We're bidding on a tender from a public water utility with labs in a dozen towns. They test the screw caps of their sample tubes and the hubs of their probes, and today people do it by hand. They want a bench test station: someone holds or racks the item in front of it, it notices the item by itself, grips it, then turns, pushes or pulls it along a slanted line. Count on 100 stations a year. Items are 16 to 32 mm across and up to 0.2 kg. It has to hold them with 35 N from each side and keep hold if the power fails. It must turn them endlessly both ways at up to 240 rpm with 0.34 N·m, and move them at least 45 mm at up to 50 mm/s. Normal work takes 30 N along that line, also when the station just stands loose on the bench. The feed itself should be rated for 100 N where a lab bolts it down.

The operators set the working line for each job, without tools: anywhere from 20 to 45 degrees below level, 15 degrees to either side, and 50 mm in height. Nothing may drop while they do it. A caught hand may see no more than 140 N, and a stop button within reach has to cut the power to every drive.

It goes indoors in dry labs and gets wiped with a damp cloth. Bench space is tight: the base with all that sticks out of it gets 340 mm width and 350 mm depth, and shelves limit the height to 700 mm at any setting. One person carries it between rooms, so 12 kg at most. It runs from 230 V, needs a small screen, a foot pedal input and RS-485 to the lab's computer. The tender also asks that the lab's own technician can change whatever touches the items, with hand tools.

**Design reasoning**

**Where the push goes**

The tool pushes down a slanted line and the reaction lifts the front of the station. That settles more of the layout than the strength of any piece does. Three motions happen in every test: feed, turn and grip. Three others happen once per job: height, swivel and tilt. A motor on the tilt would have to hold about 10 N·m all day. A small stepper of 0.26 N·m would need roughly 40:1 and a brake for that, only to stand still. So the set-up motions are clamped by hand, and only the working ones get motors.

The head stands on a column at the rear of a box that holds the electrics. The tilt pivot lies on the column's axis, 77 mm under the tool axis. With the rear feet at the plate's edge and the head at 42°, the reaction has a lever of cos 42° × 422 + sin 42° × 88 = 373 mm about them. With the post up and the head at 15° it is 497 mm. Without ballast the station weighs about 100 N, roughly 110 mm ahead of those feet, so the front would lift at about 30 N in the first case and 21 to 22 N in the second. A steel base plate would help, but at 261 × 295 × 12 mm it weighs 4.8 kg more than aluminium and breaks the 12 kg limit. I keep 6061, let two arms of the plate carry the rear feet 40 mm further back, and screw 1 kg of steel, 144 × 110 × 8 mm, under its front. Raised and flat, the front then lifts at (100 N × 150 mm + 10 N × 267 mm) / 507 mm, which is about 35 N. Four M6 anchor posts are there for the bench. At full feed force each front bolt takes about 90 N. Standing loose, a tilt sensor stops the feed at 0.2° and draws it back, and from there the push is held to 15 N.

**Holding a head that a hand can move**

The column is a 40 × 3 mm stainless tube. Its worst moment near the cable window is about 47 N·m. With the 20 mm window cut out, the section modulus is about 1.7 cm³, so the stress is some 28 MPa. A hollow post, 120 mm long, slides and turns in the column's 35 mm bore. A dog point in a pocket of the post ends the lift at 60 mm and the swivel at 16.7° each way. A wing knob locks it. Two O-rings drag with about 40 N, against a head and yoke of some 33 N and an item of 2 N. Alone they would have only some 5 N in hand, which wear or grease may use up. So a compression spring under the post carries 29 N with the post down and 20 N with it up, which leaves the O-rings 15 N at most. It stands on an aluminium tube that is bonded to the base plate. The cables run up through both in a braided sleeve, not drawn yet, which keeps them out of the coils.

The tilt has to hold the head's 2.5 N·m plus 100 N × 0.077 m, so 10 N·m. Bare metal faces, at a friction of about 0.15, would need a full 100 N on the lever for that, so I put brake linings of 28 mm on both sides of the tongue. A hand's 100 N on the 65 mm lever gives about 3.6 kN, and 2 × 0.4 × 3,600 N × 10 mm is over 28 N·m. Two jammed nuts let the lever go back half a turn only. Four disc springs then still press with 750 N and leave 6 N·m of drag, so the loosened head stays where it is. A pin in an arc slot limits the tilt to 15 to 54°. At the steep end, with the post down, the sensor's finger clears the screen by 6 mm.

**A feed that cannot crush a hand**

A belt on a 10 mm pulley radius would give 26 N from this stepper, too little without a reducer. A screw of 2 mm lead would give over 700 N, far more than a hand may see, and would have to turn at 1,500 rpm for 50 mm/s. An 8 × 8 ball screw sits between them. Two shunts cap the motor at 0.79 A, which is 0.158 N·m, and 0.158 × 2π / 0.008 × 0.9 = 112 N. The slide's weight adds about 11 N at the steepest tilt, which makes some 123 N.

The carriage runs on a 12 mm profile rail with a long block. The screw lies 8 mm above the tool axis, so 110 N puts 0.9 N·m into a block that bears 36, and the overhanging gripper adds about 1.5. Two angular contact bearings take the thrust at the tail, and the short screw's other end is free. The motor's spring brake holds the slide when power goes. Light barriers and rubber bumpers end the 50 mm stroke.

**Turning without slip rings**

A grip motor that rides on the spindle would need slip rings to turn endlessly. I leave both motors standing still. A frameless motor turns the hollow spindle, and a second one drives a shaft through it to a 16:1 planetary gearbox, a pinion and two racks. Turning both together spins the item, and their difference moves the jaws.

For the spin, 0.42 N·m less 0.02 for the seals and 0.058 for the grip motor when unscrewing leaves 0.34. For the grip, (0.058 − 0.018) × 16 × 0.75 is 0.48 N·m on a 4.5 mm pitch radius, or 53 N a rack. I reckon that the guide's friction leaves 35 N. The 0.018 N·m is a drag disc under a wave washer, which keeps the grip without current. By my estimate the jaws push back with 0.008.

The rubber pads have a groove of 10 mm radius. Their faces stand 32 mm apart when open, and the groove's floors close to 15 mm, so 16 to 32 mm fits. Jaws and pads come off with one M5 screw each. A photoelectric sensor on a folded finger ahead of the jaws sees the item arrive.

**Making a hundred**

At 100 a year nothing big earns a tool. Hood, rear panel, head cover and finger are laser-cut and folded, each from a single blank. The hood's corners are then welded shut and ground before it is painted. Frames, carriage and tilt lug are milled from 6061, with their faces reachable in a few set-ups. Gripper housings, spindle and yoke are turned first, so that bearing seats and spigots share an axis. Rack sliders and pinion are 42CrMo4 with hardened teeth, and the jaw guide is hardened 420, ground on its sliding steps. Only the jaw pad gets a mould, a small one for NBR. Motors, gearbox, screw, rail, bearings, sensor, screen and supply are bought.

**Power, cables and getting inside**

A 24 V, 4.5 A supply covers the 3.8 A that the station draws with every drive at its peak. The stop button's two contacts each break one of two relays in series, which cut the supply to all three drives. A power trunk and a signal trunk run up the column and the post, with slack for lift and tilt, to a junction board in the head. A flat cable rolls beside the carriage to the gripper.

The gripper is built as a unit and bolted by four M3 to a lid on the carriage. The finished frame is then hung on the yoke, before hatch and cover close it. For service the head is set flat, the hood's six screws come out, the foot ring is loosened, and the hood slides up the column. With the slide run forward, the racks and gearbox come out to the front after two screws.

**Check against the brief**

- Items of 16 to 32 mm, 0.2 kg: met. At a friction of 0.7 the pads pass 2 × 35 × 0.7 = 49 N.
- Grip of 35 N a side: not shown, as the guide's friction is a guess. The force is to be measured at the jaws, and the driver can raise it, to 50 N by the same guess. Holding without power: reckoned as met, with 0.018 N·m of drag against 0.008, to be tested with wet caps.
- 0.34 N·m and 240 rpm: the sum above gives 0.342 N·m, with next to nothing in hand, so both are to be tested. On a 16 mm cap, full torque and 30 N together ask 52 N of friction, so the grip must then go above 35 N. Its limit is 50, which leaves the spin only 0.325 N·m at rated current. How long the spin motor's 2 A peak can make up for that is to be worked out.
- Travel: met, 50 mm.
- 100 N feed, bolted down: met at low speed for a push, with 112 N from the screw. A pull also lifts the slide, which leaves about 101 N at the steepest tilt, to be measured. At 50 mm/s the stepper may give only 85 to 90 N, to be tested. Above 85 N at the screw the controller therefore slows the feed, and we have to ask the utility whether that will do. A pull above 49 N slips in the pads at rated grip, and so does a push unless the item rests against the gripper's face.
- 30 N standing loose: met by the sum above, with about 35 N when raised and flat. At 42° with the post down it is (100 N × 150 mm + 10 N × 267 mm) / 400 mm, or 44 N. A pull lifts the rear feet at (100 N × 150 mm + 10 N × 33 mm) / 430 mm, or 36 N, and some 2 N less with the slide forward. The place of the station's weight is a rough sum, so the 4 to 5 N in hand are to be tested.
- Setting range: met, with 15 to 54°, 16.7° each way and 60 mm. The knob's hold on the post is to be tested.
- No drop while adjusting: met by the sum, to be tested with worn and greased O-rings. The tilt has drag to spare, and with an item in the jaws the spring leaves the O-rings 15 N at most, of the 40 N that they hold.
- Caught hand: about 123 N from a stalled feed, by the sum. The blow of rotor and slide at 50 mm/s isn't in it. That has to be worked out, and the feed slowed if it takes more than the 17 N left. The whole is to be measured on each motor and driver pair. The jaws come within about 30 mm of the screen at the steepest tilt, so a hand can be caught there. The brake then holds no more than that force, and the tilt lever frees the hand.
- Stop button: met, in the left wall near the front.
- Base: met, about 305 mm wide with the stop button and 338 mm deep with the rear feet. The mains, pedal and computer leads aren't in the model yet. They need angled plugs that stand out 51 mm at most from the rear panel, to stay within 350. The head overhangs the base.
- Height: met, 619 mm with the post up at 54°.
- Mass: not shown until a station is weighed. The pieces come to about 11.3 kg, with 1.1 kg of it in the ballast and the plate's arms. Cables and the boards' components add some 0.3 kg. That makes 11.6, which is close to 12 for a rough sum. Any excess must come off the column or the head, not the ballast.
- Screen, pedal, RS-485, 230 V: met.
- Changing what touches the items with hand tools: met, jaw and pad together.
- Noticing the item: to be tested with dark and clear caps.
- Damp cloth: to be tested. With 230 V inside, the hood's corners are welded shut and the rear panel has no vents, through which drops could reach inlet and supply. At full load all day some 21 W of heat then leave through 0.21 m² of sheet. At about 5.5 W/m²K that makes the inside 18 K warmer than the room, which is to be measured. A slit of about 2 mm down each side of the rear panel, a 1 mm gap round the gripper and, under the head, the sensor cable's slot of 8 × 34 mm and the post's 24 mm mouth stay open. Slot and mouth need grommets round their cables. Drops in the slit run down the wall, nearly 40 mm from the inlet's nearest mains tab.

design.py (build123d, millimetres) builds the pieces and their assembly, and ends with product, the parts list, where each made piece names the folder of its shop programs. Its other words: bodies: what moves as one, the first standing still; joins: how the copies of a body hold; joints: a tree, each at 0 in the pose drawn; holds_by: the pair that keeps a setting, or hand, or load; stops: copies that meet at the end of a range; couples: gears, screws, belts and cables; cables: drawn only; order: each copy with the way it comes from, and how far; show: about six seconds of the product at work; yearly: how many are made in a year; spec: the ratings, loads, sizes and flows of such a product; turn: leaves its place by turning; drives: what moves each axis; tools: tool points with their payload; unit: two parts of one bought reducer or screw. Part 1 of 4:

FILE: design.py
"""Bench station: a rotary gripper on a ball-screw feed, in a head that tilts, swivels and rises on a column."""
import math

from build123d import *


# Metric screws: pitch, tap drill, clearance hole
PITCH = {2: 0.4, 2.5: 0.45, 3: 0.5, 4: 0.7, 5: 0.8, 6: 1, 8: 1.25}
CORE = {2: 1.6, 2.5: 2.05, 3: 2.5, 4: 3.3, 5: 4.2, 6: 5, 8: 6.8}
CLEAR = {2: 2.4, 2.5: 2.9, 3: 3.4, 4: 4.5, 5: 5.5, 6: 6.6, 8: 9}
SINK = 2.24  # head of an ISO 10642 screw, in thread diameters
RUN_OUT = 3  # pitches of drilled hole under a blind thread
POINT = 0.3  # height of a drill's point, in diameters
LEAD_IN = 0.4  # chamfer on seats, spigots and shaft ends
BOND, PRESS, BEARING_PRESS = 0.05, 0.02, 0.01  # gap of a bonded seat, interference of a dowel and of a bearing

# Ball bearings: bore, outside, width
BEARING_706, BEARING_686, BEARING_688 = (6, 17, 6), (6, 13, 5), (8, 16, 5)
BEARING_6803, BEARING_6806 = (17, 26, 5), (30, 42, 7)  # seats of turning rings are made k5, the others H7; most are drawn at their nominal size

# Base
FOOT_HIGH = 12
BASE_W, BASE_D, BASE_H = 264, 298, 130
DECK = FOOT_HIGH + BASE_H
SHEET = 1.2  # hood and head cover; every bend's inside radius is its sheet's thickness
HOOD_LIP, LIP_DROP, LIP_SCREWS_X, LIP_HOLE, CLINCH_HOLE = 20, 13, (-80, 80), 4, 4.2  # rear lip, screwed to the rear panel
PLATE_T, HOOD_SCREW_Z = 12, 4
PLATE_W, PLATE_D = BASE_W - 2 * SHEET - 0.2, BASE_D - 2 * SHEET - 0.2
FLOOR = FOOT_HIGH + PLATE_T
FEET = [(x, y) for x in (-103, 103) for y in (-125, 175)]  # the rear pair stands on two arms behind the plate, against the feed's thrust
FOOT_ARM_W, FOOT_ARM_TO = 30, 187.5
BALLAST_W, BALLAST_D, BALLAST_T, BALLAST_Y = 144, 110, 8, -92  # steel under the plate's front, 4 over the bench
BALLAST_SCREWS = [(x, y) for x in (-60, 60) for y in (-42, 42)]
ANCHORS = [(x, y) for x in (-80, 80) for y in (-85, 126)]  # M6 bolts from under the bench squeeze the feet by 2, until the anchor posts stand on it
ANCHOR_POST, STANDOFF = (6, 10, FOOT_HIGH - 2, 10, 7), (3, 5.5, 10, 6, 6)  # thread, flats, height, stud, depth of the tapped hole
HOOD_SCREWS_X = (-91, 91)
COLUMN_Y, COLUMN_HOLE = 98, 42
TOUCH_AT, TOUCH_W, TOUCH_D, TOUCH_T, TOUCH_RIM = (62.5, -84), 130, 104, 5, 10.5
TOUCH_CUT, TOUCH_DEEP = (119, 93), 28  # cut-out of a 4.3 inch panel
GASKET_T, GASKET_ROOM, GASKET_W, BEZEL_GAP = 3, 2, 3.5, 0.4  # its foam gasket, squeezed by a third
CLAMP_T, CLAMP_W, CLAMP_SPAN, CLAMP_HOLES, CLAMPS_X = 1.5, 20, 103, (-30, 30), (-35, 35)
PANEL_W, PANEL_T, PANEL_FLANGE, PANEL_H = 258, 1.5, 14, DECK - SHEET - FLOOR - 0.5  # rear panel
PANEL_SCREWS = [(x, -9.5) for x in (-75, 50, 115)]
INLET_AT, SOCKETS_AT = (-85, 50), [(60, 25), (95, 25)]  # x and height on the rear panel
SOCKET_HOLE, PANEL_EARTH_AT = 12.2, (-112, 95)
STOP_Y, STOP_DROP, STOP_HOLE = -80, 42, 22.3  # stop button in the left wall, at the operator's hand
SUPPLY_AT, HOOD_EARTH_AT = (-72, -55), (-100, 40)
EARTH_TURNS = {"inlet": 0, "panel": 140, "hood": 220, "supply": 320}  # each earth wire has a screw of its own in the base plate; the way its terminal points
EARTHS_AT = [(-100, 100 - 18 * k) for k in range(len(EARTH_TURNS))]
SUPPLY_GRIP, SUPPLY_SINK_D = 8.2, 6.5  # from the plate's top to the seats of the supply's screws, which so use its thread and go no deeper
CONTROLLER_AT, CONTROLLER_W, CONTROLLER_D, STANDOFF_H, PCB = (62, -55), 120, 90, STANDOFF[2], 1.6
CONTROLLER_HOLES = [(x, y) for x in (-55, 55) for y in (-40, 40)]
CONTROLLER_SOCKETS = {"supply": (-60, 18), "power": (-25, 45), "signal": (-1, 45), "stop": (-30, -45), "host": (30, 45), "pedal": (43, 45), "touch": (25, -45)}
TRUNK_D, TRUNK_CLIPS = 6, [(37, 20), (61, 20)]
CLIP_REACH, SMALL_CLIP_REACH = 9, 6  # from a P-clip's cable to its screw

# Column and collar
COLUMN_D, COLUMN_WALL, COLUMN_BORE, COLUMN_BORE_DEEP = 40, 3, 35, 125  # 35 H8 for the post
COLUMN_SEAT, RING_BORE = 39.5, 40.5  # the tube is good to 0.3: its ends are turned to h8 for collar and foot, and the ring clears it
FLANGE_D, FLANGE_T, FLANGE_STEP, FLANGE_PCD = 70, 8, 3, 55
WINDOW_W, WINDOW_H, WINDOW_Z = 20, 44, 48  # cable window inside the base
RING_D, RING_T = 60, 6
COLLAR_D, COLLAR_H, COLLAR_LIP, COLLAR_TOP = 60, 60, 6, 336
LOCK_DROP = 36.5  # wing knob and dog screw, under the collar's top
COLUMN_L = COLLAR_TOP - COLLAR_LIP - FLOOR - FLANGE_STEP
SPRING_SEAT_D, SPRING_SEAT_BORE, SPRING_SEAT_H, SPRING_SPIGOT = 33, 25, 78, 3  # tube inside the column, up to over its cable window
POST_SPRING_BORE, POST_SPRING_D = 28.8, 32  # carries 29 N of the head with the post down and 20 N with it up; drawn as the sleeve that its coils fill

# Yoke and tilt joint, from the pivot
PIVOT_RISE = 29
PIVOT_Z = COLLAR_TOP + PIVOT_RISE
YOKE_W, YOKE_TOP, YOKE_ARC, YOKE_FLOOR = 42, 14, 30, -24
POST_D, POST_BORE, POST_L = COLUMN_BORE - 0.06, 24, 120
LIFT, DOG_D, DOG_TIP, TRACK_W, TRACK_FLOOR, TRACK_SPARE = 60, 3.5, 14.8, 13, 13.5, 2  # the dog point's track in the post
TRACK_RIM, TRACK_LAND = 15.6, 3  # the track lies in a flat, so that the rim that the dog strikes stays off the column's bore
DRAG_RING, DRAG_GROOVE_D, DRAG_GROOVE_W, DRAG_RISES = (31, 2), 31.6, 2.6, (5, 12)  # O-rings, squeezed 15%, whose 40 N keep the freed head from dropping
SWIVEL_LIMIT = math.degrees(math.atan2(TRACK_W / 2, TRACK_RIM) - math.asin(DOG_D / 2 / math.hypot(TRACK_W / 2, TRACK_RIM)))
SWIVEL, TILT, TILT_RANGE = 4, 42, (15, 54)  # at the steep end, with the post down, the finger stays 6 over the touch panel
PIVOT_D, PIVOT_BORE, SLEEVE_D, SLEEVE_L, WASHER_D, WASHER_T = 8, 8.2, 14, 10.5, 28, 1
PRESSURE_T, PRESSURE_HOLE, PRESSURE_LIFT, FORK_PLAY = 3, 8.4, 0.2, 1  # pressure plate on the right lining, and the room behind it
STOP_PIN_D, STOP_PIN_R, STOP_PIN_ANGLE, ARC_SLOT_DEEP = 6, 17.5, 175, 6
LUG_W, LUG_L, LUG_PLATE_T, LUG_NOSE_R, LUG_NOSE_AT = 66, 47, 5, 19, (-3, 3)
TONGUE_T = 16
LINED = TONGUE_T / 2 + WASHER_T
FORK = (-LINED, LINED + PRESSURE_T + FORK_PLAY)  # the cheeks' inner faces
LUG_SCREWS = [(x, y) for x in (-24, 24) for y in (-15, 15)]
LEVER_L, LEVER_HUB, LEVER_STUD, LEVER_TURN = 65, 19, 60, -12
LEVER_BACK, THIN_NUT_H, DISC_SPRINGS = 0.6, 4, 4  # two nuts, jammed and bonded on the stud's end, let the lever go back half a turn and no more
KNOB_SPAN, KNOB_TURN = 27, 20

# Head: x across, y from the nose to the tail, z up from the tool axis
HEAD_W, HEAD_H, HEAD_L = 72, 75, 335
PIVOT_Y, PIVOT_DROP = 178, 77
OPENING_D, COVER_SCREWS_Y, COVER_HOLE = 60, (143.5, 223.5), 3.2
COVER_GAP = 0.5  # between the folded, painted cover and what it must not bear on
BELLY, ROOF = -HEAD_H / 2, HEAD_H / 2 - SHEET - 0.1
SPINE_W, SPINE_T, SPINE_FROM, SPINE_TO = HEAD_W - 2 * SHEET - 0.2, 8, 10, 329
BED = BELLY + SPINE_T
SPINE_WINDOW, WINDOW_R, SPINE_WINDOW_AT = (46, 54), 8, (2, 296)
SENSOR_SLOT, SENSOR_SLOT_AT, SENSOR_CLIP_AT = (8, 34), (21, 102), (4, 70)
END_SCREWS_X = (-22, 22)
NOSE_T, NOSE_BORE = 8, 58
HATCH_W, HATCH_FROM, HATCH_T, HATCH_FLOOR = 68, 243, 4.5, 2.4
HATCH_SCREWS = [(x, y) for x in (-29, 29) for y in (249, 323)]
BUSHINGS_AT = [(6, 294), (10, 313)]
FINGER_T, FINGER_W, FINGER_H, FINGER_TIP, FINGER_ROOT = 1.5, 18, 28, -92, 60
FINGER_LIP_W, FINGER_LIP_TO = 9, -31
FINGER_SCREWS = [(2, y) for y in (17, 27, 52)]
SENSOR_Y, SENSOR_PITCH, SENSOR_DROP, SENSOR_HOLE, SENSOR_SIZE = -71.5, 25.4, 4.8, 3.2, (10.8, 31, 20)
STRIP_L, STRIP_W, STRIP_T, STRIP_CHAMFER = 36, 12, 3, 1.2  # nut strip for the sensor's screws
LENS_L, LENS_W, LENS_X = 15.5, 6, 0

# Feed drive
STROKE, OVERRUN, BUMPER_D, BUMPER_T = 50, 1.5, 6, 2
SCREW_Z, SCREW_D, SCREW_LEAD = 8, 8, 8  # the steep lead keeps the stalled motor's push under what a hand bears
RAIL_FROM, RAIL_LENGTH, RAIL_SEAT, BLOCK_Y = 119, 100, 1, 193.5
SEAT_ROOM = 0.3  # rail and block are pushed against the right wall of their seats as they are screwed down; the left wall stands clear
SUPPORT_W, SUPPORT_ROOF, THRUST_ROOF = 60, (24, 36), (10, 14)  # of each frame: height of the shoulders, width of the crown
SUPPORT_Y, SUPPORT_T, GATE_W, GATE_TOP, SUPPORT_SCREWS_X = 146.5, 8, 42, 25, (-25.5, 25.5)  # y: the rear face
THRUST_Y, THRUST_T, THRUST_BORE, KEY_HOLE = 234, 14, 13, 4
NIP = 0.3  # the thrust bearings stand out of their seat, so that the retainer clamps the narrowest pair
RETAINER_W, RETAINER_T, RETAINER_PITCH = 32, 2, 22
MOTOR_Y, MOTOR_PLATE_W, MOTOR_PLATE_T = 259, 44, 8
MOTOR_W, MOTOR_PITCH, MOTOR_PILOT, MOTOR_L, BRAKE_L, ENCODER_L, MOTOR_SHAFT = 42.3, 31, 22, 34, 23, 11, 11  # NEMA 17
MOTOR_SEAT = MOTOR_PILOT + 0.1
FOOT_SCREWS_X, FOOT_DOWELS_X, DOWEL_D, DOWEL_HOLE = (-17, 17), (-9, 9), 3, 3.02
COUPLING_Y, COUPLING_D, COUPLING_L, COUPLING_SCREW_X = 239.5, 16, 17, 5
KEY_SLOT_W, KEY_SLOT_DEEP = 6, 5  # in the motor plate, over the coupling's rear clamp screw
CARRIAGE_W, CARRIAGE_T, CARRIAGE_WALL, CARRIAGE_R, CARRIAGE_TOP, CARRIAGE_FROM, CARRIAGE_TO = 30, 8, 4, 6, 23, 116, 216.5
CARRIAGE_BASE = BED - RAIL_SEAT + 13  # on the block of a 12 mm miniature rail
BLOCK_SEAT_W, BLOCK_SEAT_DEEP, BLOCK_SEAT_FROM = 27 + SEAT_ROOM, 1.5, 164  # its right lip squares the carriage on the 27 mm block
UPSTAND_T, HOLDER_FROM, HOLDER_T, NUT_ROOM_R = 12, 187, 13, 4
NUT_D, NUT_L, NUT_FLANGE, NUT_FLANGE_T, NUT_PCD, NUT_SEAT = 18, 16, (31, 20), 4, 25, 18.2  # ball nut 8 x 8; it finds its place in the seat before its screws are tightened
NUT_SCREWS = [(NUT_PCD / 2 * math.cos(math.radians(a)), NUT_PCD / 2 * math.sin(math.radians(a))) for a in (60, 120, 240, 300)]
BLOCK_SCREWS = [(x, BLOCK_Y + y) for x in (-10, 10) for y in (-10, 10)]
BUMPERS_AT = [(SUPPORT_SCREWS_X[0], 0), (0, CARRIAGE_BASE + CARRIAGE_T / 2)]  # x and z, on the front support's left leg and on the bearing block
STRIKER_FROM, STRIKER_T, STRIKER_TIP = SUPPORT_Y + BUMPER_T + STROKE + OVERRUN, 6, BUMPERS_AT[0][0] - BUMPER_D / 2  # the carriage's rib that meets the front bumper
FLAG_T, FLAG_W, FLAG_Y, FLAG_Z, FLAG_REACH, FLAG_SCREWS = 1, 10, 206, 3.5, 10, [(2, 11), (2, 19)]  # its screws stand behind the way of the block's screw
BARRIERS_Y = (FLAG_Y + 4, FLAG_Y - STROKE - 4)
JUNCTION_FROM, JUNCTION_STEP, JUNCTION_TO, JUNCTION_LOW, JUNCTION_MID, JUNCTION_HIGH = 124, 232, 250, -28.5, 18, 33.5
JUNCTION_HOLES = [(SUPPORT_Y - SUPPORT_T / 2, 3), (THRUST_Y - THRUST_T / 2, 3), (THRUST_Y - THRUST_T / 2, -18)]
FLAT_W, FLAT_T, FLAT_Z, FLAT_LOOP_Y = 11, 0.12, -12, 192  # the gripper's high-flex flat cable stands on edge and rolls between carriage and junction board
FLAT_CLAMP, FLAT_CLAMP_SCREWS, CARRIAGE_CLAMP_Y, JUNCTION_CLAMP_Y = (24, 6, 4), (-9, 9), CARRIAGE_FROM + UPSTAND_T / 2, 162  # a clamp at each end of its loop
FLAT_PAD, FLAT_PAD_ROOM = (11.5, 6, 2), (12, 1.8)  # with the clamp screwed home the rubber pad is squeezed by 16% and presses the cable with about 90 N
CLAMP_FOOT_W, CLAMP_FOOT_L, CLAMP_FOOT_TO = 7, 8, -24.5  # under the carriage, for its clamp's lower screw
JUNCTION_CLAMP_HOLES = [(JUNCTION_CLAMP_Y, FLAT_Z + z) for z in FLAT_CLAMP_SCREWS]
JUNCTION_SOCKETS = {"sensor": (JUNCTION_FROM, -21), "gripper": (156, FLAT_Z), "power": (JUNCTION_TO, -18), "signal": (JUNCTION_TO, 0.5), "motor": (JUNCTION_TO, 16), "encoder": (JUNCTION_TO, 28.4)}
SENSOR_CABLE_D = 4

# Rotary gripper: z from the nose to the tail
BARREL_D, SPIGOT_D, ROTOR_FACE, ROTOR_BACK = 56, 52, 2, 13
SPIN_FROM, SPIN_STACK_Z, GRIP_FROM, SPIN_TO, GRIP_STACK_Z, GRIP_TO, DRIVER_FLOOR, LID_FROM = 14, 28, 47.5, 55, 67.5, 82, 87, 110
SPIN_STACK, GRIP_STACK = 14, 8
SPIN_MOTOR, GRIP_MOTOR = (50, 35, 33.8, 26, 4, SPIN_STACK), (40, 25.5, 24.7, 17, 3.6, GRIP_STACK)  # stator outside and inside, rotor outside and bore, end winding, stack
TAIL_BOSS_D, TAIL_BOSS_Z, TAIL_BEARING_Z, ENCODER_RING_Z, READER_Z, READER_PCD = 32, 44.5, 45.5, 53, 58, 32
PINION_FROM, PINION_TO, PINION_BEARING_Z, HUB_FROM, HUB_TO, HUB_BORE, MAGNET_Z = 3.2, 7.7, 37.5, 64, 78, 7, 90.5
GEARBOX_RATIO, GEARBOX_D, GEARBOX_L, GEARBOX_PILOT, GEARBOX_PCD, GEARBOX_THREAD = 16, 22, 22, 10, 17, 4  # planetary gearbox; it turns with the spindle
OUTPUT_D, OUTPUT_FLAT, INPUT_D, INPUT_FLAT, INPUT_DEEP, INPUT_PLAY = 4, 1.5, 3, 1, 5, 0.02  # its shaft and the bore of its sun; the flats from the axis
WAVE_WASHER, WAVE_WASHER_T, WAVE_WASHER_HIGH, WAVE_WASHER_FREE = (15.3, 18.6), 0.25, 1, 1.7  # the grip's drag brake: 25 N on the disc, which rubs on the shaft's collar
DRAG_DISC, DRAG_COLLAR_D = (8, 18, 1.5), 11.5
MAGNET_D, MAGNET_T, CUP_D, CUP_BORE, CUP_WEB, CUP_WEB_BORE = 6, 2.5, 8.5, 6.1, 1.2, 4
SHIM = 0.3  # under each circlip, chosen at assembly for 0.05 of end play
MOUNT_T, MOUNT_PCD, MOUNT_ANGLES, EAR_R = 6, 63, (25, 155, 205, 335), 4  # the flange that bolts the gripper to its lid; the ears lie at the sides, where the head has room
SKIRT_D, SKIRT_L, SKIRT_BORE = SPIGOT_D - 0.1, 2.5, 49.5  # the lid's spigot
HOUSING_PCD, HOUSING_ANGLES, BARREL_HOLE, WAY_D = 46, (45, 135, 225, 315), 2.7, 4
WAYS = {"spin": (-HOUSING_PCD / 2, 0), "encoder": (HOUSING_PCD / 2, 0), "grip": (0, -16)}
GRIPPER_BOARD_D, SPACER_L, GRIPPER_BOARD_PCD, GRIPPER_BOARD_ANGLES, NOTCH_W = 50, 8, 43, (90, 210, 330), 5
GRIPPER_SOCKETS = {"bus": (12, -FLAT_Z), "spin": (-17.5, 8), "grip": (10, -18), "encoder": (17, 0.5)}  # all on the lid's side of the board
PLUG_H, LID_SLOT = 8, (3, FLAT_W + 3)  # height of a mated JST PH; slot for the flat cable
LID_SCREWS, LID_THREAD, LID_PILOT_D = [(x, z) for x in (-8, 8) for z in (-11, 15)], 7.5, 8
MODULE, TEETH, BACKLASH = 0.5, 18, 0.04
PINION_R = MODULE * TEETH / 2
GUIDE_W, GUIDE_L, GUIDE_R, GUIDE_FRONT, GUIDE_BACK, BRIDGE, NECK_W, RACK_BACK, SLIDE_PLAY = 28, 45, 4, -1, 8, 11, 10, 9, 0.02
LIP_Z, LEDGE_Z, LIP_W = 1, 3, 2  # the guide's two steps: a slider's wing runs on the lip at one side, its rack on the ledge at the other
WING_W, WING_L, WING_R, WING_GAP = 3, 14, 6, 0.2  # the wing passes in front of the other slider's rack
EDGE_RELIEF = 0.25  # on wing and rack, for the corners of the ground steps
GUIDE_SCREWS, GUIDE_DOWELS, GUIDE_DOWEL_D = [(x, y) for x in (-11.5, 11.5) for y in (-16, 16)], [(-11.5, 0), (11.5, 0)], 2.5
SLIDE_PLATE_T, RIM_SCREWS_Y, RIM_SCREW_Z, RIM_SCREW_GRIP = 2, (-8, 8), 5.5, 8
GEARBOX_FROM = GUIDE_BACK + SLIDE_PLATE_T
RACK_TAIL, RACK_GAPS = -5.5, range(-3, 10)
JAW_W, JAW_OPEN, TAB_T, TAB_FROM, TAB_TO = 19, 16, 6, -4, -20
JAW_FROM, JAW_TO, JAW_T, JAW_THIN, JAW_SCREW_Z = -5, -40, 6, 3.5, -12.5
JAW_DOWEL_D, JAW_DOWELS = 2.5, [(-6.5, -4.5), (6.5, 4.5)]
PAD_L, PAD_T, PAD_R, PAD_GROOVE = 19, 6, 10, 2

LOW = (Align.CENTER, Align.CENTER, Align.MIN)
HIGH = (Align.CENTER, Align.CENTER, Align.MAX)


# ---------------------------------------------------------------- features that many pieces have

def polar(radius, angle):
    return radius * math.cos(math.radians(angle)), radius * math.sin(math.radians(angle))


def square(pitch, y=0):
    return [(a * pitch / 2, y + b * pitch / 2) for a in (-1, 1) for b in (-1, 1)]


def mouth(at, outward):
    """The place of a hole or screw: z points out of the material."""
    return Plane(at, z_dir=outward).location


def radial(diameter, angle, z):
    return mouth((*polar(diameter / 2, angle), z), (*polar(1, angle), 0))


def chamfered(profile):
    """(diameter, z[, chamfer]) corners of a turned section, as (radius, z) points."""
    points = []
    for before, corner, after in zip([profile[-1], *profile], profile, [*profile[1:], profile[0]]):
        here = Vector(corner[0] / 2, corner[1])
        if len(corner) == 2:
            points.append(here)
        else:
            points += [here + (Vector(d / 2, z) - here).normalized() * corner[2] for d, z, *_ in (before, after)]
    return [(p.X, p.Y) for p in points]


def turned(profile):
    """The half section of a round piece, to revolve about z."""
    with BuildSketch(Plane.XZ, mode=Mode.PRIVATE) as half:
        Polygon(*chamfered(profile), align=None)
    return half.sketch


def blind(diameter, depth):
    """What a drill takes away, from z = 0 down."""
    return revolve(turned([(0, 0), (diameter, 0), (diameter, -depth), (0, -depth - POINT * diameter)]), Axis.Z, mode=Mode.PRIVATE)


def blind_thread(size, depth):
    """A tapped hole and the drilled hole under it, from z = 0 down."""
    floor = depth + RUN_OUT * PITCH[size]
    section = [(0, 0), (size, 0), (size, -depth), (CORE[size], -depth), (CORE[size], -floor), (0, -floor - POINT * CORE[size])]
    return revolve(turned(section), Axis.Z, mode=Mode.PRIVATE)


def flange_section(at, outward, toward, sheet, leg):
    """Section of a 90 degree bend and its leg. at: where the bend starts on the sheet's outer face; leg: over the outside."""
    with BuildSketch(Plane(at, x_dir=outward, z_dir=Vector(outward).cross(Vector(toward))), mode=Mode.PRIVATE) as section:
        with Locations((0, 2 * sheet)):
            Circle(2 * sheet)
            Circle(sheet, mode=Mode.SUBTRACT)
        Rectangle(2 * sheet, 2 * sheet, align=Align.MIN, mode=Mode.INTERSECT)
        with Locations((sheet, 2 * sheet)):
            Rectangle(sheet, leg - 2 * sheet, align=Align.MIN)
    return section.sketch


# ---------------------------------------------------------------- base

SUPPLY_SCREWS = [(SUPPLY_AT[0] + x, SUPPLY_AT[1] + y) for x in (-38.5, 38.5) for y in (-52.5, 52.5)]
FLANGE_SCREWS = [polar(FLANGE_PCD / 2, a) for a in (45, 135, 225, 315)]
PLATE_THREADS = {
    3: [(CONTROLLER_AT[0] + x, CONTROLLER_AT[1] + y) for x, y in CONTROLLER_HOLES] + [(x + CLIP_REACH, y) for x, y in TRUNK_CLIPS],
    4: [(x, PLATE_D / 2 + y) for x, y in PANEL_SCREWS] + EARTHS_AT,
    5: FEET + [(x, BALLAST_Y + y) for x, y in BALLAST_SCREWS],
    6: [(x, COLUMN_Y + y) for x, y in FLANGE_SCREWS] + ANCHORS,
}
PLATE_EDGE_THREADS = [mouth((x, -PLATE_D / 2, HOOD_SCREW_Z), (0, -1, 0)) for x in HOOD_SCREWS_X] + [mouth((s * PLATE_W / 2, 0, HOOD_SCREW_Z), (s, 0, 0)) for s in (-1, 1)]
EDGE_THREAD = 8
LIP_SCREWS = [mouth((x, BASE_D / 2, -LIP_DROP), (0, 1, 0)) for x in LIP_SCREWS_X]
STOP_SEAT = Plane((-BASE_W / 2, STOP_Y, -STOP_DROP), x_dir=(0, 1, 0), z_dir=(-1, 0, 0)).location
PANEL_NUTS = [(x, DECK - LIP_DROP - FLOOR) for x in LIP_SCREWS_X]


def make_base_plate():
    with BuildPart() as plate:
        with BuildSketch() as outline:
            Rectangle(PLATE_W, PLATE_D)
            with Locations(*[(x, FOOT_ARM_TO) for x, y in FEET if y > 0]):
                Rectangle(FOOT_ARM_W, FOOT_ARM_TO, align=(Align.CENTER, Align.MAX))
            fillet(outline.vertices(), 4)
        extrude(amount=PLATE_T)
        for size, spots in PLATE_THREADS.items():
            with Locations(*spots):
                Hole(size / 2)
        with Locations(*[mouth((x, y, 0), (0, 0, -1)) for x, y in SUPPLY_SCREWS]):
            CounterBoreHole(CLEAR[3] / 2, SUPPLY_SINK_D / 2, PLATE_T - SUPPLY_GRIP)
        tapped = blind_thread(3, EDGE_THREAD)
        with Locations(*PLATE_EDGE_THREADS):
            add(tapped, mode=Mode.SUBTRACT)
    return plate.part


def make_ballast_plate():
    """Its underside is z = 0. It covers one of the supply's screws, and so goes on after them."""
    with BuildPart() as ballast:
        with BuildSketch():
            RectangleRounded(BALLAST_W, BALLAST_D, 4)
        extrude(amount=BALLAST_T)
        with Locations(*[mouth((x, y, 0), (0, 0, -1)) for x, y in BALLAST_SCREWS]):
            CounterSinkHole(CLEAR[5] / 2, SINK * 5 / 2, counter_sink_angle=90)
    return ballast.part


def make_hood():
    """Deck with front, sides and a rear lip. The corners are drawn as folded; they are welded shut and ground before painting. The deck's top is z = 0."""
    x, y = BASE_W / 2 - 2 * SHEET, BASE_D / 2 - 2 * SHEET
    with BuildPart() as hood:
        with BuildSketch():
            Rectangle(2 * x, 2 * y)
            with Locations((0, COLUMN_Y)):
                Circle(COLUMN_HOLE / 2, mode=Mode.SUBTRACT)
            with Locations(TOUCH_AT):
                RectangleRounded(*TOUCH_CUT, 1, mode=Mode.SUBTRACT)
        extrude(amount=-SHEET)
        for side in (-1, 1):
            extrude(flange_section((side * x, 0, 0), (side, 0, 0), (0, 0, -1), SHEET, BASE_H), y, both=True)
            extrude(flange_section((0, side * y, 0), (0, side, 0), (0, 0, -1), SHEET, HOOD_LIP if side > 0 else BASE_H), x, both=True)
        with Locations(*[Pos(0, 0, -BASE_H) * place for place in PLATE_EDGE_THREADS]):
            Hole(CLEAR[3] / 2, 2 * SHEET)
        with Locations(*LIP_SCREWS):
            Hole(LIP_HOLE / 2, SHEET)
        with Locations(STOP_SEAT):
            Hole(STOP_HOLE / 2, 2 * SHEET)
    return hood.part


def make_rear_panel():
    """Its outer face is y = 0, and it stands on z = 0."""
    with BuildPart() as panel:
        with BuildSketch(Plane.XZ):
            with Locations((0, PANEL_H / 2)):
                Rectangle(PANEL_W, PANEL_H - 4 * PANEL_T)
            with Locations(INLET_AT):
                RectangleRounded(INLET_CUT_W, INLET_CUT_H, 1, mode=Mode.SUBTRACT)
                with Locations(*[(x, 0) for x in INLET_SCREWS]):
                    Circle(CLEAR[3] / 2, mode=Mode.SUBTRACT)
            with Locations(*SOCKETS_AT):
                Circle(SOCKET_HOLE / 2, mode=Mode.SUBTRACT)
            with Locations(*PANEL_NUTS):
                Circle(CLINCH_HOLE / 2, mode=Mode.SUBTRACT)
        extrude(amount=PANEL_T)
        for z, way in ((2 * PANEL_T, -1), (PANEL_H - 2 * PANEL_T, 1)):
            extrude(flange_section((0, 0, z), (0, 0, way), (0, -1, 0), PANEL_T, PANEL_FLANGE), PANEL_W / 2, both=True)
        with Locations(*PANEL_SCREWS):
            Hole(CLEAR[4] / 2, 2 * PANEL_T)
    return panel.part


CLAMP_LEG = TOUCH_DEEP - SHEET + CLAMP_T


def make_panel_clamp():
    """Stirrup that draws the touch panel down onto the deck."""
    flat = CLAMP_SPAN / 2 - 2 * CLAMP_T
    with BuildPart() as clamp:
        Box(CLAMP_W, 2 * flat, CLAMP_T, align=LOW)
        for side in (-1, 1):
            extrude(flange_section((0, side * flat, 0), (0, side, 0), (0, 0, 1), CLAMP_T, CLAMP_LEG), CLAMP_W / 2, both=True)
        with Locations(*[(0, y) for y in CLAMP_HOLES]):
            Hole(CLEAR[4] / 2)
    return clamp.part


def make_controller_board():
    with BuildPart() as board:
        with BuildSketch():
            RectangleRounded(CONTROLLER_W, CONTROLLER_D, 3)
            with Locations(*CONTROLLER_HOLES):
                Circle(1.6, mode=Mode.SUBTRACT)
        extrude(amount=PCB)
    return board.part


# ---------------------------------------------------------------- column, collar and tilt joint

TUBE_BORE = COLUMN_D - 2 * COLUMN_WALL
COLLAR_SEAT_FROM, FOOT_SEAT_TO = COLUMN_L - COLLAR_H + COLLAR_LIP - 0.5, FLANGE_T - FLANGE_STEP + 0.5
COLUMN_SECTION = [(TUBE_BORE, 0), (COLUMN_SEAT, 0, LEAD_IN), (COLUMN_SEAT, FOOT_SEAT_TO), (COLUMN_D, FOOT_SEAT_TO + 0.5), (COLUMN_D, COLLAR_SEAT_FROM - 0.5), (COLUMN_SEAT, COLLAR_SEAT_FROM),
                  (COLUMN_SEAT, COLUMN_L, LEAD_IN), (COLUMN_BORE, COLUMN_L, LEAD_IN), (COLUMN_BORE, COLUMN_L - COLUMN_BORE_DEEP), (TUBE_BORE, COLUMN_L - COLUMN_BORE_DEEP - 1)]
COLUMN_HOLES = {5.1: radial(COLUMN_SEAT, 270, COLUMN_L + COLLAR_LIP - LOCK_DROP), 6.5: radial(COLUMN_SEAT, 0, COLUMN_L + COLLAR_LIP - LOCK_DROP)}


def make_column():
    with BuildPart() as column:
        revolve(turned(COLUMN_SECTION), Axis.Z)
        for diameter, place in COLUMN_HOLES.items():
            with Locations(place):
                Hole(diameter / 2, 2 * COLUMN_WALL)
        with BuildSketch(Plane.XZ):
            with Locations((0, WINDOW_Z)):
                SlotOverall(WINDOW_H, WINDOW_W, rotation=90)
        extrude(amount=COLUMN_D, mode=Mode.SUBTRACT)
    return column.part


FLANGE_SECTION = [(TUBE_BORE, 0, LEAD_IN), (FLANGE_D, 0, LEAD_IN), (FLANGE_D, FLANGE_T, LEAD_IN), (COLUMN_SEAT + 0.1, FLANGE_T, LEAD_IN), (COLUMN_SEAT + 0.1, FLANGE_STEP), (TUBE_BORE, FLANGE_STEP)]


def make_column_foot():
    with BuildPart() as flange:
        revolve(turned(FLANGE_SECTION), Axis.Z)
        with Locations(*FLANGE_SCREWS):
            Hole(CLEAR[6] / 2)
    return flange.part


SPRING_SEAT_SECTION = [(SPRING_SEAT_BORE, 0, LEAD_IN), (SPRING_SEAT_D, 0, LEAD_IN), (SPRING_SEAT_D, SPRING_SEAT_H, LEAD_IN), (POST_SPRING_BORE, SPRING_SEAT_H),
                       (POST_SPRING_BORE, SPRING_SEAT_H + SPRING_SPIGOT, LEAD_IN), (SPRING_SEAT_BORE, SPRING_SEAT_H + SPRING_SPIGOT, LEAD_IN)]


def make_spring_seat():
    """Stands on the base plate inside the column, with the same cable window; the post's spring grips its spigot."""
    with BuildPart() as seat:
        revolve(turned(SPRING_SEAT_SECTION), Axis.Z)
        with BuildSketch(Plane.XZ):
            with Locations((0, FLANGE_STEP + WINDOW_Z)):
                SlotOverall(WINDOW_H, WINDOW_W, rotation=90)
        extrude(amount=COLUMN_D, mode=Mode.SUBTRACT)
    return seat.part


RING_SECTION = [(RING_BORE, 0, LEAD_IN), (RING_D, 0, LEAD_IN), (RING_D, RING_T, LEAD_IN), (RING_BORE, RING_T, LEAD_IN)]
RING_THREAD = radial(RING_D, 90, RING_T / 2)  # set screw at the rear


def make_foot_ring():
    with BuildPart() as ring:
        revolve(turned(RING_SECTION), Axis.Z)
        with Locations(RING_THREAD):
            Hole(3 / 2, RING_D / 4)
    return ring.part


COLLAR_SECTION = [(COLUMN_SEAT + 0.06, 0, 0.8), (COLLAR_D, 0, LEAD_IN), (COLLAR_D, COLLAR_H, LEAD_IN), (COLUMN_BORE + 0.3, COLLAR_H, 0.8),
                  (COLUMN_BORE + 0.3, COLLAR_H - COLLAR_LIP), (COLUMN_SEAT + 0.06, COLLAR_H - COLLAR_LIP)]
COLLAR_THREADS = [(size, radial(COLLAR_D, angle, COLLAR_H - LOCK_DROP)) for size, angle in ((5, 270), (6, 0))]  # dog screw and knob; both pass through holes in the column, and so hold the collar on it


def make_collar():
    with BuildPart() as collar:
        revolve(turned(COLLAR_SECTION), Axis.Z)
        for size, place in COLLAR_THREADS:
            with Locations(place):
                Hole(size / 2, COLLAR_D / 4)
    return collar.part


POST_END = -PIVOT_RISE - POST_L
YOKE_SECTION = [(POST_BORE, POST_END, 1), (POST_D, POST_END, 1), (POST_D, -PIVOT_RISE), (COLLAR_D, -PIVOT_RISE), (COLLAR_D, YOKE_TOP), (0, YOKE_TOP),
                (0, YOKE_FLOOR + POINT * POST_BORE), (POST_BORE, YOKE_FLOOR)]
TRACK_Z, TRACK_L = -PIVOT_RISE - LOCK_DROP - (LIFT - TRACK_SPARE) / 2, LIFT + DOG_D + TRACK_SPARE
STOP_PIN_AT = polar(STOP_PIN_R, STOP_PIN_ANGLE)


def make_yoke():
    """Two cheeks on a hollow post. The pivot is the x axis."""
    with BuildPart() as yoke:
        revolve(turned(YOKE_SECTION), Axis.Z)
        for rise in DRAG_RISES:
            with BuildSketch(Plane.XY.offset(POST_END + rise)):
                Circle(POST_D)
                Circle(DRAG_GROOVE_D / 2, mode=Mode.SUBTRACT)
            extrude(amount=DRAG_GROOVE_W, mode=Mode.SUBTRACT)
        with BuildSketch(Plane.YZ):  # the cheeks' outline
            with Locations((0, YOKE_TOP - YOKE_ARC)):
                Circle(YOKE_ARC)
                Rectangle(2 * COLLAR_D, 2 * POST_L, align=(Align.CENTER, Align.MAX))
        extrude(amount=YOKE_W / 2, both=True, mode=Mode.INTERSECT)
        with Locations((sum(FORK) / 2, 0, YOKE_FLOOR)):
            Box(FORK[1] - FORK[0], 2 * COLLAR_D, COLLAR_D, align=LOW, mode=Mode.SUBTRACT)
        with Locations(mouth((YOKE_W / 2, 0, 0), (1, 0, 0))):
            Hole(SLEEVE_D / 2, YOKE_W / 2)
        with Locations(mouth((-YOKE_W / 2, 0, 0), (-1, 0, 0))):
            Hole(PIVOT_D / 2, YOKE_W / 2)
        with Locations(mouth((-YOKE_W / 2, *STOP_PIN_AT), (-1, 0, 0))):
            Hole((STOP_PIN_D - PRESS) / 2, YOKE_W / 2)
        with BuildSketch(Plane.XZ.offset(TRACK_RIM)):
            with Locations((0, TRACK_Z)):
                Rectangle(POST_D, TRACK_L + 2 * TRACK_LAND)
        extrude(amount=POST_D, mode=Mode.SUBTRACT)
        with BuildSketch(Plane.XZ.offset(TRACK_FLOOR)):
            with Locations((0, TRACK_Z)):
                RectangleRounded(TRACK_W, TRACK_L, DOG_D / 2)
        extrude(amount=POST_D, mode=Mode.SUBTRACT)
    return yoke.part


SLEEVE_SECTION = [(PIVOT_BORE, 0, 0.3), (SLEEVE_D - 0.05, 0, LEAD_IN), (SLEEVE_D - 0.05, SLEEVE_L, LEAD_IN), (PIVOT_BORE, SLEEVE_L, 0.3)]


def make_pressure_sleeve():
    """Slides in the right cheek and carries the lever's force to the pressure plate."""
    with BuildPart() as sleeve:
        revolve(turned(SLEEVE_SECTION), Axis.Z)
    return sleeve.part


def make_pressure_plate():
    """Spreads the sleeve's force over the right lining; its foot on the yoke's floor takes the lining's torque. The pivot is the z axis."""
    with BuildPart() as plate:
        with BuildSketch() as outline:
            Circle(WASHER_D / 2)
            Rectangle(WASHER_D, -YOKE_FLOOR - PRESSURE_LIFT, align=(Align.CENTER, Align.MAX))
            fillet(outline.vertices().group_by(Axis.Y)[0], 1)
            Circle(PRESSURE_HOLE / 2, mode=Mode.SUBTRACT)
        extrude(amount=PRESSURE_T)
    return plate.part


LUG_TOP = PIVOT_DROP + BELLY


def tangent(point, centre, radius, side):
    away = Vector(point) - Vector(centre)
    return Vector(centre) + away.normalized().rotate(Axis.Z, side * math.degrees(math.acos(radius / away.length))) * radius


def make_tilt_lug():
    """A plate under the spine with a tongue between the cheeks. The pivot is the x axis."""
    corners = [(side * LUG_L / 2, LUG_TOP - LUG_PLATE_T) for side in (-1, 1)]
    play = math.degrees(0.1 / STOP_PIN_R)
    with BuildPart() as lug:
        with Locations((0, 0, LUG_TOP)):
            Box(LUG_W, LUG_L, LUG_PLATE_T, align=HIGH)
        with Locations(*LUG_SCREWS):
            Hole(CLEAR[5] / 2)
        with BuildSketch(Plane.YZ):
            Polygon(corners[1], corners[0], tangent(corners[0], LUG_NOSE_AT, LUG_NOSE_R, 1), tangent(corners[1], LUG_NOSE_AT, LUG_NOSE_R, -1), align=None)
            with Locations(LUG_NOSE_AT):
                Circle(LUG_NOSE_R)
            Circle(PIVOT_BORE / 2, mode=Mode.SUBTRACT)
        extrude(amount=TONGUE_T / 2, both=True)
        with BuildSketch(Plane.YZ.offset(-TONGUE_T / 2)):  # the stop pin's slot
            with BuildLine(mode=Mode.PRIVATE):
                path = CenterArc((0, 0), STOP_PIN_R, STOP_PIN_ANGLE - TILT_RANGE[1] + play, TILT_RANGE[1] - TILT_RANGE[0] - 2 * play)
            SlotArc(path, STOP_PIN_D + 0.2)
        extrude(amount=ARC_SLOT_DEEP, mode=Mode.SUBTRACT)
    return lug.part


# ---------------------------------------------------------------- head frame

RAIL_SCREWS = [(0, RAIL_FROM + RAIL_LENGTH / 2 + 25 * (k - 1.5)) for k in range(4)]
RAIL_GROOVE, RAIL_GROOVE_AT = (12 + SEAT_ROOM, RAIL_LENGTH + 8, 3.5), (-SEAT_ROOM / 2, RAIL_FROM + RAIL_LENGTH / 2)  # seat of the 12 mm rail
SUPPORT_SCREWS = [(x, SUPPORT_Y - SUPPORT_T / 2) for x in SUPPORT_SCREWS_X]
FEET_Y = (THRUST_Y - THRUST_T / 2, MOTOR_Y - MOTOR_PLATE_T / 2)
FOOT_SCREWS = [(x, y) for y in FEET_Y for x in FOOT_SCREWS_X]
FOOT_DOWELS = [(x, y) for y in FEET_Y for x in FOOT_DOWELS_X]
SPINE_THREADS = {2.5: [(SENSOR_CLIP_AT[0] - SMALL_CLIP_REACH, SENSOR_CLIP_AT[1])], 3: RAIL_SCREWS + HATCH_SCREWS, 4: FINGER_SCREWS, 5: [(x, PIVOT_Y + y) for x, y in LUG_SCREWS]}
SPINE_EDGE_THREADS = ([(2.5, 6, mouth((s * SPINE_W / 2, y, SPINE_T / 2), (s, 0, 0))) for s in (-1, 1) for y in COVER_SCREWS_Y]
                      + [(2.5, 8, mouth((x, SPINE_FROM, SPINE_T / 2), (0, -1, 0))) for x in END_SCREWS_X]
                      + [(3, 7, mouth((x, SPINE_TO, SPINE_T / 2), (0, 1, 0))) for x in (-8, 8)])


def make_spine():
    """Floor of the head; its underside is z = 0."""
    with BuildPart() as spine:
        with BuildSketch():
            with Locations((0, (SPINE_FROM + SPINE_TO) / 2)):
                Rectangle(SPINE_W, SPINE_TO - SPINE_FROM)
            with Locations(SPINE_WINDOW_AT):
                RectangleRounded(*SPINE_WINDOW, WINDOW_R, mode=Mode.SUBTRACT)
            with Locations(SENSOR_SLOT_AT):
                SlotOverall(SENSOR_SLOT[1], SENSOR_SLOT[0], rotation=90, mode=Mode.SUBTRACT)
        extrude(amount=SPINE_T)
        with BuildSketch(Plane.XY.offset(SPINE_T)):
            with Locations(RAIL_GROOVE_AT):
                RectangleRounded(*RAIL_GROOVE)
        extrude(amount=-RAIL_SEAT, mode=Mode.SUBTRACT)
        for size, spots in SPINE_THREADS.items():
            with Locations(*spots):
                Hole(size / 2)
        with Locations(*FOOT_DOWELS):
            Hole((DOWEL_D - PRESS) / 2)
        for size, spots in ((3, SUPPORT_SCREWS), (4, FOOT_SCREWS)):
            with Locations(*[mouth((x, y, 0), (0, 0, -1)) for x, y in spots]):
                CounterSinkHole(CLEAR[size] / 2, SINK * size / 2, counter_sink_angle=90)
        for size, depth, place in SPINE_EDGE_THREADS:
            add(place * blind_thread(size, depth), mode=Mode.SUBTRACT)
    return spine.part


def frame_outline(shoulder, crown):
    """Outline of the two frames that carry the junction board and the cover's roof."""
    with BuildSketch(mode=Mode.PRIVATE) as outline:
        right = [(SUPPORT_W / 2, BED), (SUPPORT_W / 2, shoulder), (crown / 2, ROOF)]
        Polygon(*right, *[(-x, y) for x, y in reversed(right)], align=None)
    return outline.sketch


def frame_threads(rear, thick, foot_size, feet_x):
    """Size, depth and place of the holes in a frame's edges: feet, roof and junction board."""
    inside = lambda y: rear - thick < y < rear
    return ([(foot_size, 9, mouth((x, BED, thick / 2), (0, -1, 0))) for x in feet_x]
            + [(2.5, 6, mouth((0, ROOF, rear - y), (0, 1, 0))) for y in COVER_SCREWS_Y if inside(y)]
            + [(2.5, 6, mouth((SUPPORT_W / 2, z, rear - y), (1, 0, 0))) for y, z in JUNCTION_HOLES if inside(y)])


def dowel_holes(thick):
    return [mouth((x, BED, thick / 2), (0, -1, 0)) for x in FOOT_DOWELS_X]


SUPPORT_THREADS = frame_threads(SUPPORT_Y, SUPPORT_T, 3, SUPPORT_SCREWS_X)
THRUST_THREADS = frame_threads(THRUST_Y, THRUST_T, 4, FOOT_SCREWS_X)
MOTOR_PLATE_THREADS = frame_threads(MOTOR_Y, MOTOR_PLATE_T, 4, FOOT_SCREWS_X)
DOWEL_DEEP, RETAINER_THREAD = 8, 7
THRUST_SEAT = 2 * BEARING_706[2] - NIP
KEY_HOLES = [(x, y) for x, y in square(MOTOR_PITCH, SCREW_Z) if y < SCREW_Z]


def make_front_support():
    """Bridges the carriage and carries the front bumper. Like all cross plates: y is up, z runs from the rear face to the nose."""
    with BuildPart() as support:
        with BuildSketch():
            add(frame_outline(*SUPPORT_ROOF))
            with Locations((0, GATE_TOP)):
                RectangleRounded(GATE_W, HEAD_H, 3.5, align=(Align.CENTER, Align.MAX), mode=Mode.SUBTRACT)
        extrude(amount=SUPPORT_T)
        for size, depth, place in SUPPORT_THREADS:
            add(place * blind_thread(size, depth), mode=Mode.SUBTRACT)
    return support.part


def make_bearing_block():
    """Seat of the two angular contact bearings; two holes let a key through to the motor's lower screws."""
    with BuildPart() as block:
        extrude(frame_outline(*THRUST_ROOF), THRUST_T, dir=(0, 0, 1))
        with Locations(mouth((0, SCREW_Z, 0), (0, 0, -1))):
            CounterBoreHole(THRUST_BORE / 2, BEARING_706[1] / 2, THRUST_SEAT)
            CounterSinkHole(THRUST_BORE / 2, BEARING_706[1] / 2 + LEAD_IN, counter_sink_angle=90)
        with Locations(*KEY_HOLES):
            Hole(KEY_HOLE / 2)
        for x, y in square(RETAINER_PITCH, SCREW_Z):
            add(mouth((x, y, 0), (0, 0, -1)) * blind_thread(3, RETAINER_THREAD), mode=Mode.SUBTRACT)
        for size, depth, place in THRUST_THREADS:
            add(place * blind_thread(size, depth), mode=Mode.SUBTRACT)
        for place in dowel_holes(THRUST_T):
            add(place * blind(DOWEL_HOLE, DOWEL_DEEP), mode=Mode.SUBTRACT)
    return block.part


def make_bearing_retainer():
    with BuildPart() as retainer:
        with BuildSketch():
            RectangleRounded(RETAINER_W, RETAINER_W, 6)
            Circle(THRUST_BORE / 2, mode=Mode.SUBTRACT)
            with Locations(*square(RETAINER_PITCH)):
                Circle(CLEAR[3] / 2, mode=Mode.SUBTRACT)
        extrude(amount=RETAINER_T)
    return retainer.part


def make_motor_plate():
    with BuildPart() as plate:
        with BuildSketch() as outline:
            with Locations((0, BED)):
                Rectangle(MOTOR_PLATE_W, SCREW_Z - BED + MOTOR_PLATE_W / 2, align=(Align.CENTER, Align.MIN))
            fillet(outline.vertices().group_by(Axis.Y)[-1], 5)
            with Locations(*square(MOTOR_PITCH, SCREW_Z)):
                Circle(CLEAR[3] / 2, mode=Mode.SUBTRACT)
        extrude(amount=MOTOR_PLATE_T)
        with Locations(mouth((0, SCREW_Z, 0), (0, 0, -1))):
            CounterSinkHole(MOTOR_SEAT / 2, MOTOR_SEAT / 2 + LEAD_IN, counter_sink_angle=90)
        with Locations((-COUPLING_SCREW_X, SCREW_Z, MOTOR_PLATE_T)):  # a key reaches the coupling from above
            Box(KEY_SLOT_W, MOTOR_PLATE_W, KEY_SLOT_DEEP, align=(Align.CENTER, Align.MIN, Align.MAX), mode=Mode.SUBTRACT)
        for size, depth, place in MOTOR_PLATE_THREADS:
            add(place * blind_thread(size, depth), mode=Mode.SUBTRACT)
        for place in dowel_holes(MOTOR_PLATE_T):
            add(place * blind(DOWEL_HOLE, DOWEL_DEEP), mode=Mode.SUBTRACT)
    return plate.part


HOLDER_TO, UPSTAND_TO = HOLDER_FROM + HOLDER_T, CARRIAGE_FROM + UPSTAND_T
CARRIAGE_DECK, CARRIAGE_LOW, CHANNEL_W = CARRIAGE_BASE + CARRIAGE_T, CARRIAGE_BASE - BLOCK_SEAT_DEEP, CARRIAGE_W - 2 * CARRIAGE_WALL
FLAG_THREADS = [mouth((CARRIAGE_W / 2, FLAG_Y + y, z), (1, 0, 0)) for y, z in FLAG_SCREWS]
CLAMP_THREADS = [mouth((CARRIAGE_W / 2, CARRIAGE_CLAMP_Y, FLAT_Z + z), (1, 0, 0)) for z in FLAT_CLAMP_SCREWS]  # in the foot and in the upstand
BLOCK_SINK_D, BLOCK_SINK, NUT_THREAD, CLAMP_THREAD, NUT_SEAT_FROM = 6, 3, 9, 5.5, HOLDER_TO - NUT_L - 2

def make_carriage():
    """A channel on the rail's block, closed by an upstand for the gripper and by a holder for the ball nut."""
    with BuildPart() as carriage:
        with BuildSketch(Plane.XY.offset(CARRIAGE_LOW)) as outline:
            with Locations((0, CARRIAGE_FROM)):
                Rectangle(CARRIAGE_W, CARRIAGE_TO - CARRIAGE_FROM, align=(Align.CENTER, Align.MIN))
            with Locations((STRIKER_TIP, STRIKER_FROM)):
                Rectangle(-STRIKER_TIP, STRIKER_T, align=Align.MIN)
            fillet(outline.vertices().group_by(Axis.X)[1].sort_by(Axis.Y)[1:3], CARRIAGE_R)
        extrude(amount=CARRIAGE_TOP - CARRIAGE_LOW)
        with Locations((CARRIAGE_W / 2, CARRIAGE_CLAMP_Y, CARRIAGE_LOW)):
            Box(CLAMP_FOOT_W, CLAMP_FOOT_L, CARRIAGE_LOW - CLAMP_FOOT_TO, align=(Align.MAX, Align.CENTER, Align.MAX))
        with BuildSketch(Plane.XY.offset(CARRIAGE_BASE)):
            with Locations((-SEAT_ROOM / 2, CARRIAGE_TO)):
                RectangleRounded(BLOCK_SEAT_W, 2 * (CARRIAGE_TO - BLOCK_SEAT_FROM), CARRIAGE_R)
        extrude(amount=-BLOCK_SEAT_DEEP, mode=Mode.SUBTRACT)
        with BuildSketch(Plane.XY.offset(CARRIAGE_DECK)):  # the channel
            with Locations((0, (UPSTAND_TO + HOLDER_FROM) / 2)):
                RectangleRounded(CHANNEL_W, HOLDER_FROM - UPSTAND_TO, CARRIAGE_R)
        extrude(amount=HEAD_H, mode=Mode.SUBTRACT)
        with BuildSketch(Plane.XZ.offset(-HOLDER_TO)):  # room for the nut's flange
            with Locations((0, CARRIAGE_DECK)):
                RectangleRounded(CHANNEL_W, HEAD_H, NUT_ROOM_R, align=(Align.CENTER, Align.MIN))
        extrude(amount=HOLDER_TO - CARRIAGE_TO, mode=Mode.SUBTRACT)
        with Locations(*[(x, y, CARRIAGE_TOP) for x, y in BLOCK_SCREWS]):
            CounterBoreHole(CLEAR[3] / 2, BLOCK_SINK_D / 2, CARRIAGE_TOP - CARRIAGE_DECK + BLOCK_SINK, CARRIAGE_TOP - CARRIAGE_BASE)
        with Locations(mouth((0, HOLDER_TO, SCREW_Z), (0, 1, 0))):
            CounterSinkHole(NUT_SEAT / 2, NUT_SEAT / 2 + LEAD_IN, HOLDER_TO - NUT_SEAT_FROM, 90)
        for x, z in NUT_SCREWS:
            add(mouth((x, HOLDER_TO, SCREW_Z + z), (0, 1, 0)) * blind_thread(3, NUT_THREAD), mode=Mode.SUBTRACT)
        with Locations(mouth((0, CARRIAGE_FROM, 0), (0, -1, 0))):
            CounterSinkHole(LID_PILOT_D / 2, LID_PILOT_D / 2 + LEAD_IN, UPSTAND_T, 90)
        for x, z in LID_SCREWS:
            add(mouth((x, CARRIAGE_FROM, z), (0, -1, 0)) * blind_thread(4, LID_THREAD), mode=Mode.SUBTRACT)
        with Locations(*FLAG_THREADS, CLAMP_THREADS[0]):
            Hole(2.5 / 2, CLAMP_FOOT_W)
        add(CLAMP_THREADS[1] * blind_thread(2.5, CLAMP_THREAD), mode=Mode.SUBTRACT)
    return carriage.part


def make_flat_clamp():
    """Its two lands are screwed down on z = 0, either side of the flat cable, which runs along y."""
    with BuildPart() as clamp:
        with BuildSketch():
            RectangleRounded(*FLAT_CLAMP[:2], 1)
            with Locations(*[(x, 0) for x in FLAT_CLAMP_SCREWS]):
                Circle(BARREL_HOLE / 2, mode=Mode.SUBTRACT)
        extrude(amount=FLAT_CLAMP[2])
        Box(FLAT_PAD_ROOM[0], FLAT_CLAMP[1], FLAT_PAD_ROOM[1], align=LOW, mode=Mode.SUBTRACT)
    return clamp.part


def make_flat_pad():
    """Drawn unsqueezed; it is bonded into its clamp on z = 0."""
    with BuildPart() as pad:
        Box(*FLAT_PAD, align=LOW)
    return pad.part


FLAG_TOP = CARRIAGE_TOP - 0.5


def make_flag():
    """Blade for the light barriers; it lies on x = 0."""
    with BuildPart() as flag:
        with BuildSketch(Plane.YZ):
            with Locations((0, FLAG_Z + 2 * FLAG_T)):
                Rectangle(FLAG_W, FLAG_TOP - FLAG_Z - 2 * FLAG_T, align=(Align.CENTER, Align.MIN))
            with Locations(*FLAG_SCREWS):
                Circle(CLEAR[2.5] / 2, mode=Mode.SUBTRACT)
        extrude(amount=FLAG_T)
        extrude(flange_section((0, 0, FLAG_Z + 2 * FLAG_T), (0, 0, -1), (1, 0, 0), FLAG_T, FLAG_REACH), FLAG_W / 2, both=True)
    return flag.part


JUNCTION_OUTLINE = [(JUNCTION_FROM, JUNCTION_LOW), (JUNCTION_TO, JUNCTION_LOW), (JUNCTION_TO, JUNCTION_HIGH), (JUNCTION_STEP, JUNCTION_HIGH), (JUNCTION_STEP, JUNCTION_MID), (JUNCTION_FROM, JUNCTION_MID)]


def make_junction_board():
    """Seen from its parts, which face the carriage: x runs to the nose, y is up."""
    with BuildPart() as board:
        with BuildSketch() as outline:
            Polygon(*[(-y, z) for y, z in reversed(JUNCTION_OUTLINE)], align=None)
            fillet(outline.vertices(), 1)
            with Locations(*[(-y, z) for y, z in JUNCTION_HOLES + JUNCTION_CLAMP_HOLES]):
                Circle(1.35, mode=Mode.SUBTRACT)
        extrude(amount=PCB)
    return board.part


END_LIFT = 0.3  # clear of the finger and the hatch


def end_outline(top):
    """What closes an end of the cover."""
    with BuildSketch(mode=Mode.PRIVATE) as outline:
        with Locations((0, BELLY + END_LIFT)):
            Rectangle(HEAD_W - 2 * (SHEET + COVER_GAP), top - BELLY - END_LIFT, align=(Align.CENTER, Align.MIN))
        fillet(outline.vertices().group_by(Axis.Y)[-1], 1.5)
    return outline.sketch


NOSE_SCREWS, NOSE_SINK_D, NOSE_SINK = [(x, BELLY + SPINE_T / 2) for x in END_SCREWS_X], 5, 2.7
TAIL_SCREWS, TAIL_T = [(place.position.X, BELLY + SPINE_T / 2) for size, _, place in SPINE_EDGE_THREADS if size == 3], HEAD_L - SPINE_TO


def make_nose_ring():
    """Black shield round the gripper, behind the cover's opening."""
    with BuildPart() as ring:
        extrude(end_outline(ROOF - SHEET), NOSE_T, dir=(0, 0, 1))
        Hole(NOSE_BORE / 2)
        with Locations(*[(x, y, NOSE_T) for x, y in NOSE_SCREWS]):
            CounterBoreHole(CLEAR[2.5] / 2, NOSE_SINK_D / 2, NOSE_SINK)
    return ring.part


def make_tail_plate():
    with BuildPart() as plate:
        extrude(end_outline(HEAD_H / 2 - SHEET - COVER_GAP), TAIL_T, dir=(0, 0, 1))
        with Locations(*TAIL_SCREWS):
            Hole(CLEAR[3] / 2)
    return plate.part


def make_hatch():
    """Closes the window under the motor and lets the two trunks in."""
    with BuildPart() as hatch:
        with BuildSketch():
            with Locations((0, (HATCH_FROM + HEAD_L) / 2)):
                RectangleRounded(HATCH_W, HEAD_L - HATCH_FROM, 2)
        extrude(amount=HATCH_T)
        with BuildSketch(Plane.XY.offset(HATCH_FLOOR)):
            with Locations(SPINE_WINDOW_AT):
                RectangleRounded(*SPINE_WINDOW, WINDOW_R)
        extrude(amount=HATCH_T, mode=Mode.SUBTRACT)
        for at in BUSHINGS_AT:
            with BuildSketch():
                with Locations(at):
                    Circle(BUSHING_HOLE / 2)
                    Rectangle(2 * BUSHING_HOLE, BUSHING_FLATS, mode=Mode.INTERSECT)
            extrude(amount=HATCH_FLOOR, mode=Mode.SUBTRACT)
        with Locations(*[mouth((x, y, 0), (0, 0, -1)) for x, y in HATCH_SCREWS]):
            CounterSinkHole(CLEAR[3] / 2, SINK * 3 / 2, counter_sink_angle=90)
    return hatch.part


COVER_SEAM = SHEET + 0.2  # the sides end behind the nose flange
COVER_SCREWS = ([mouth((0, y, HEAD_H / 2), (0, 0, 1)) for y in COVER_SCREWS_Y]
                + [mouth((s * HEAD_W / 2, y, BELLY + SPINE_T / 2), (s, 0, 0)) for s in (-1, 1) for y in COVER_SCREWS_Y])
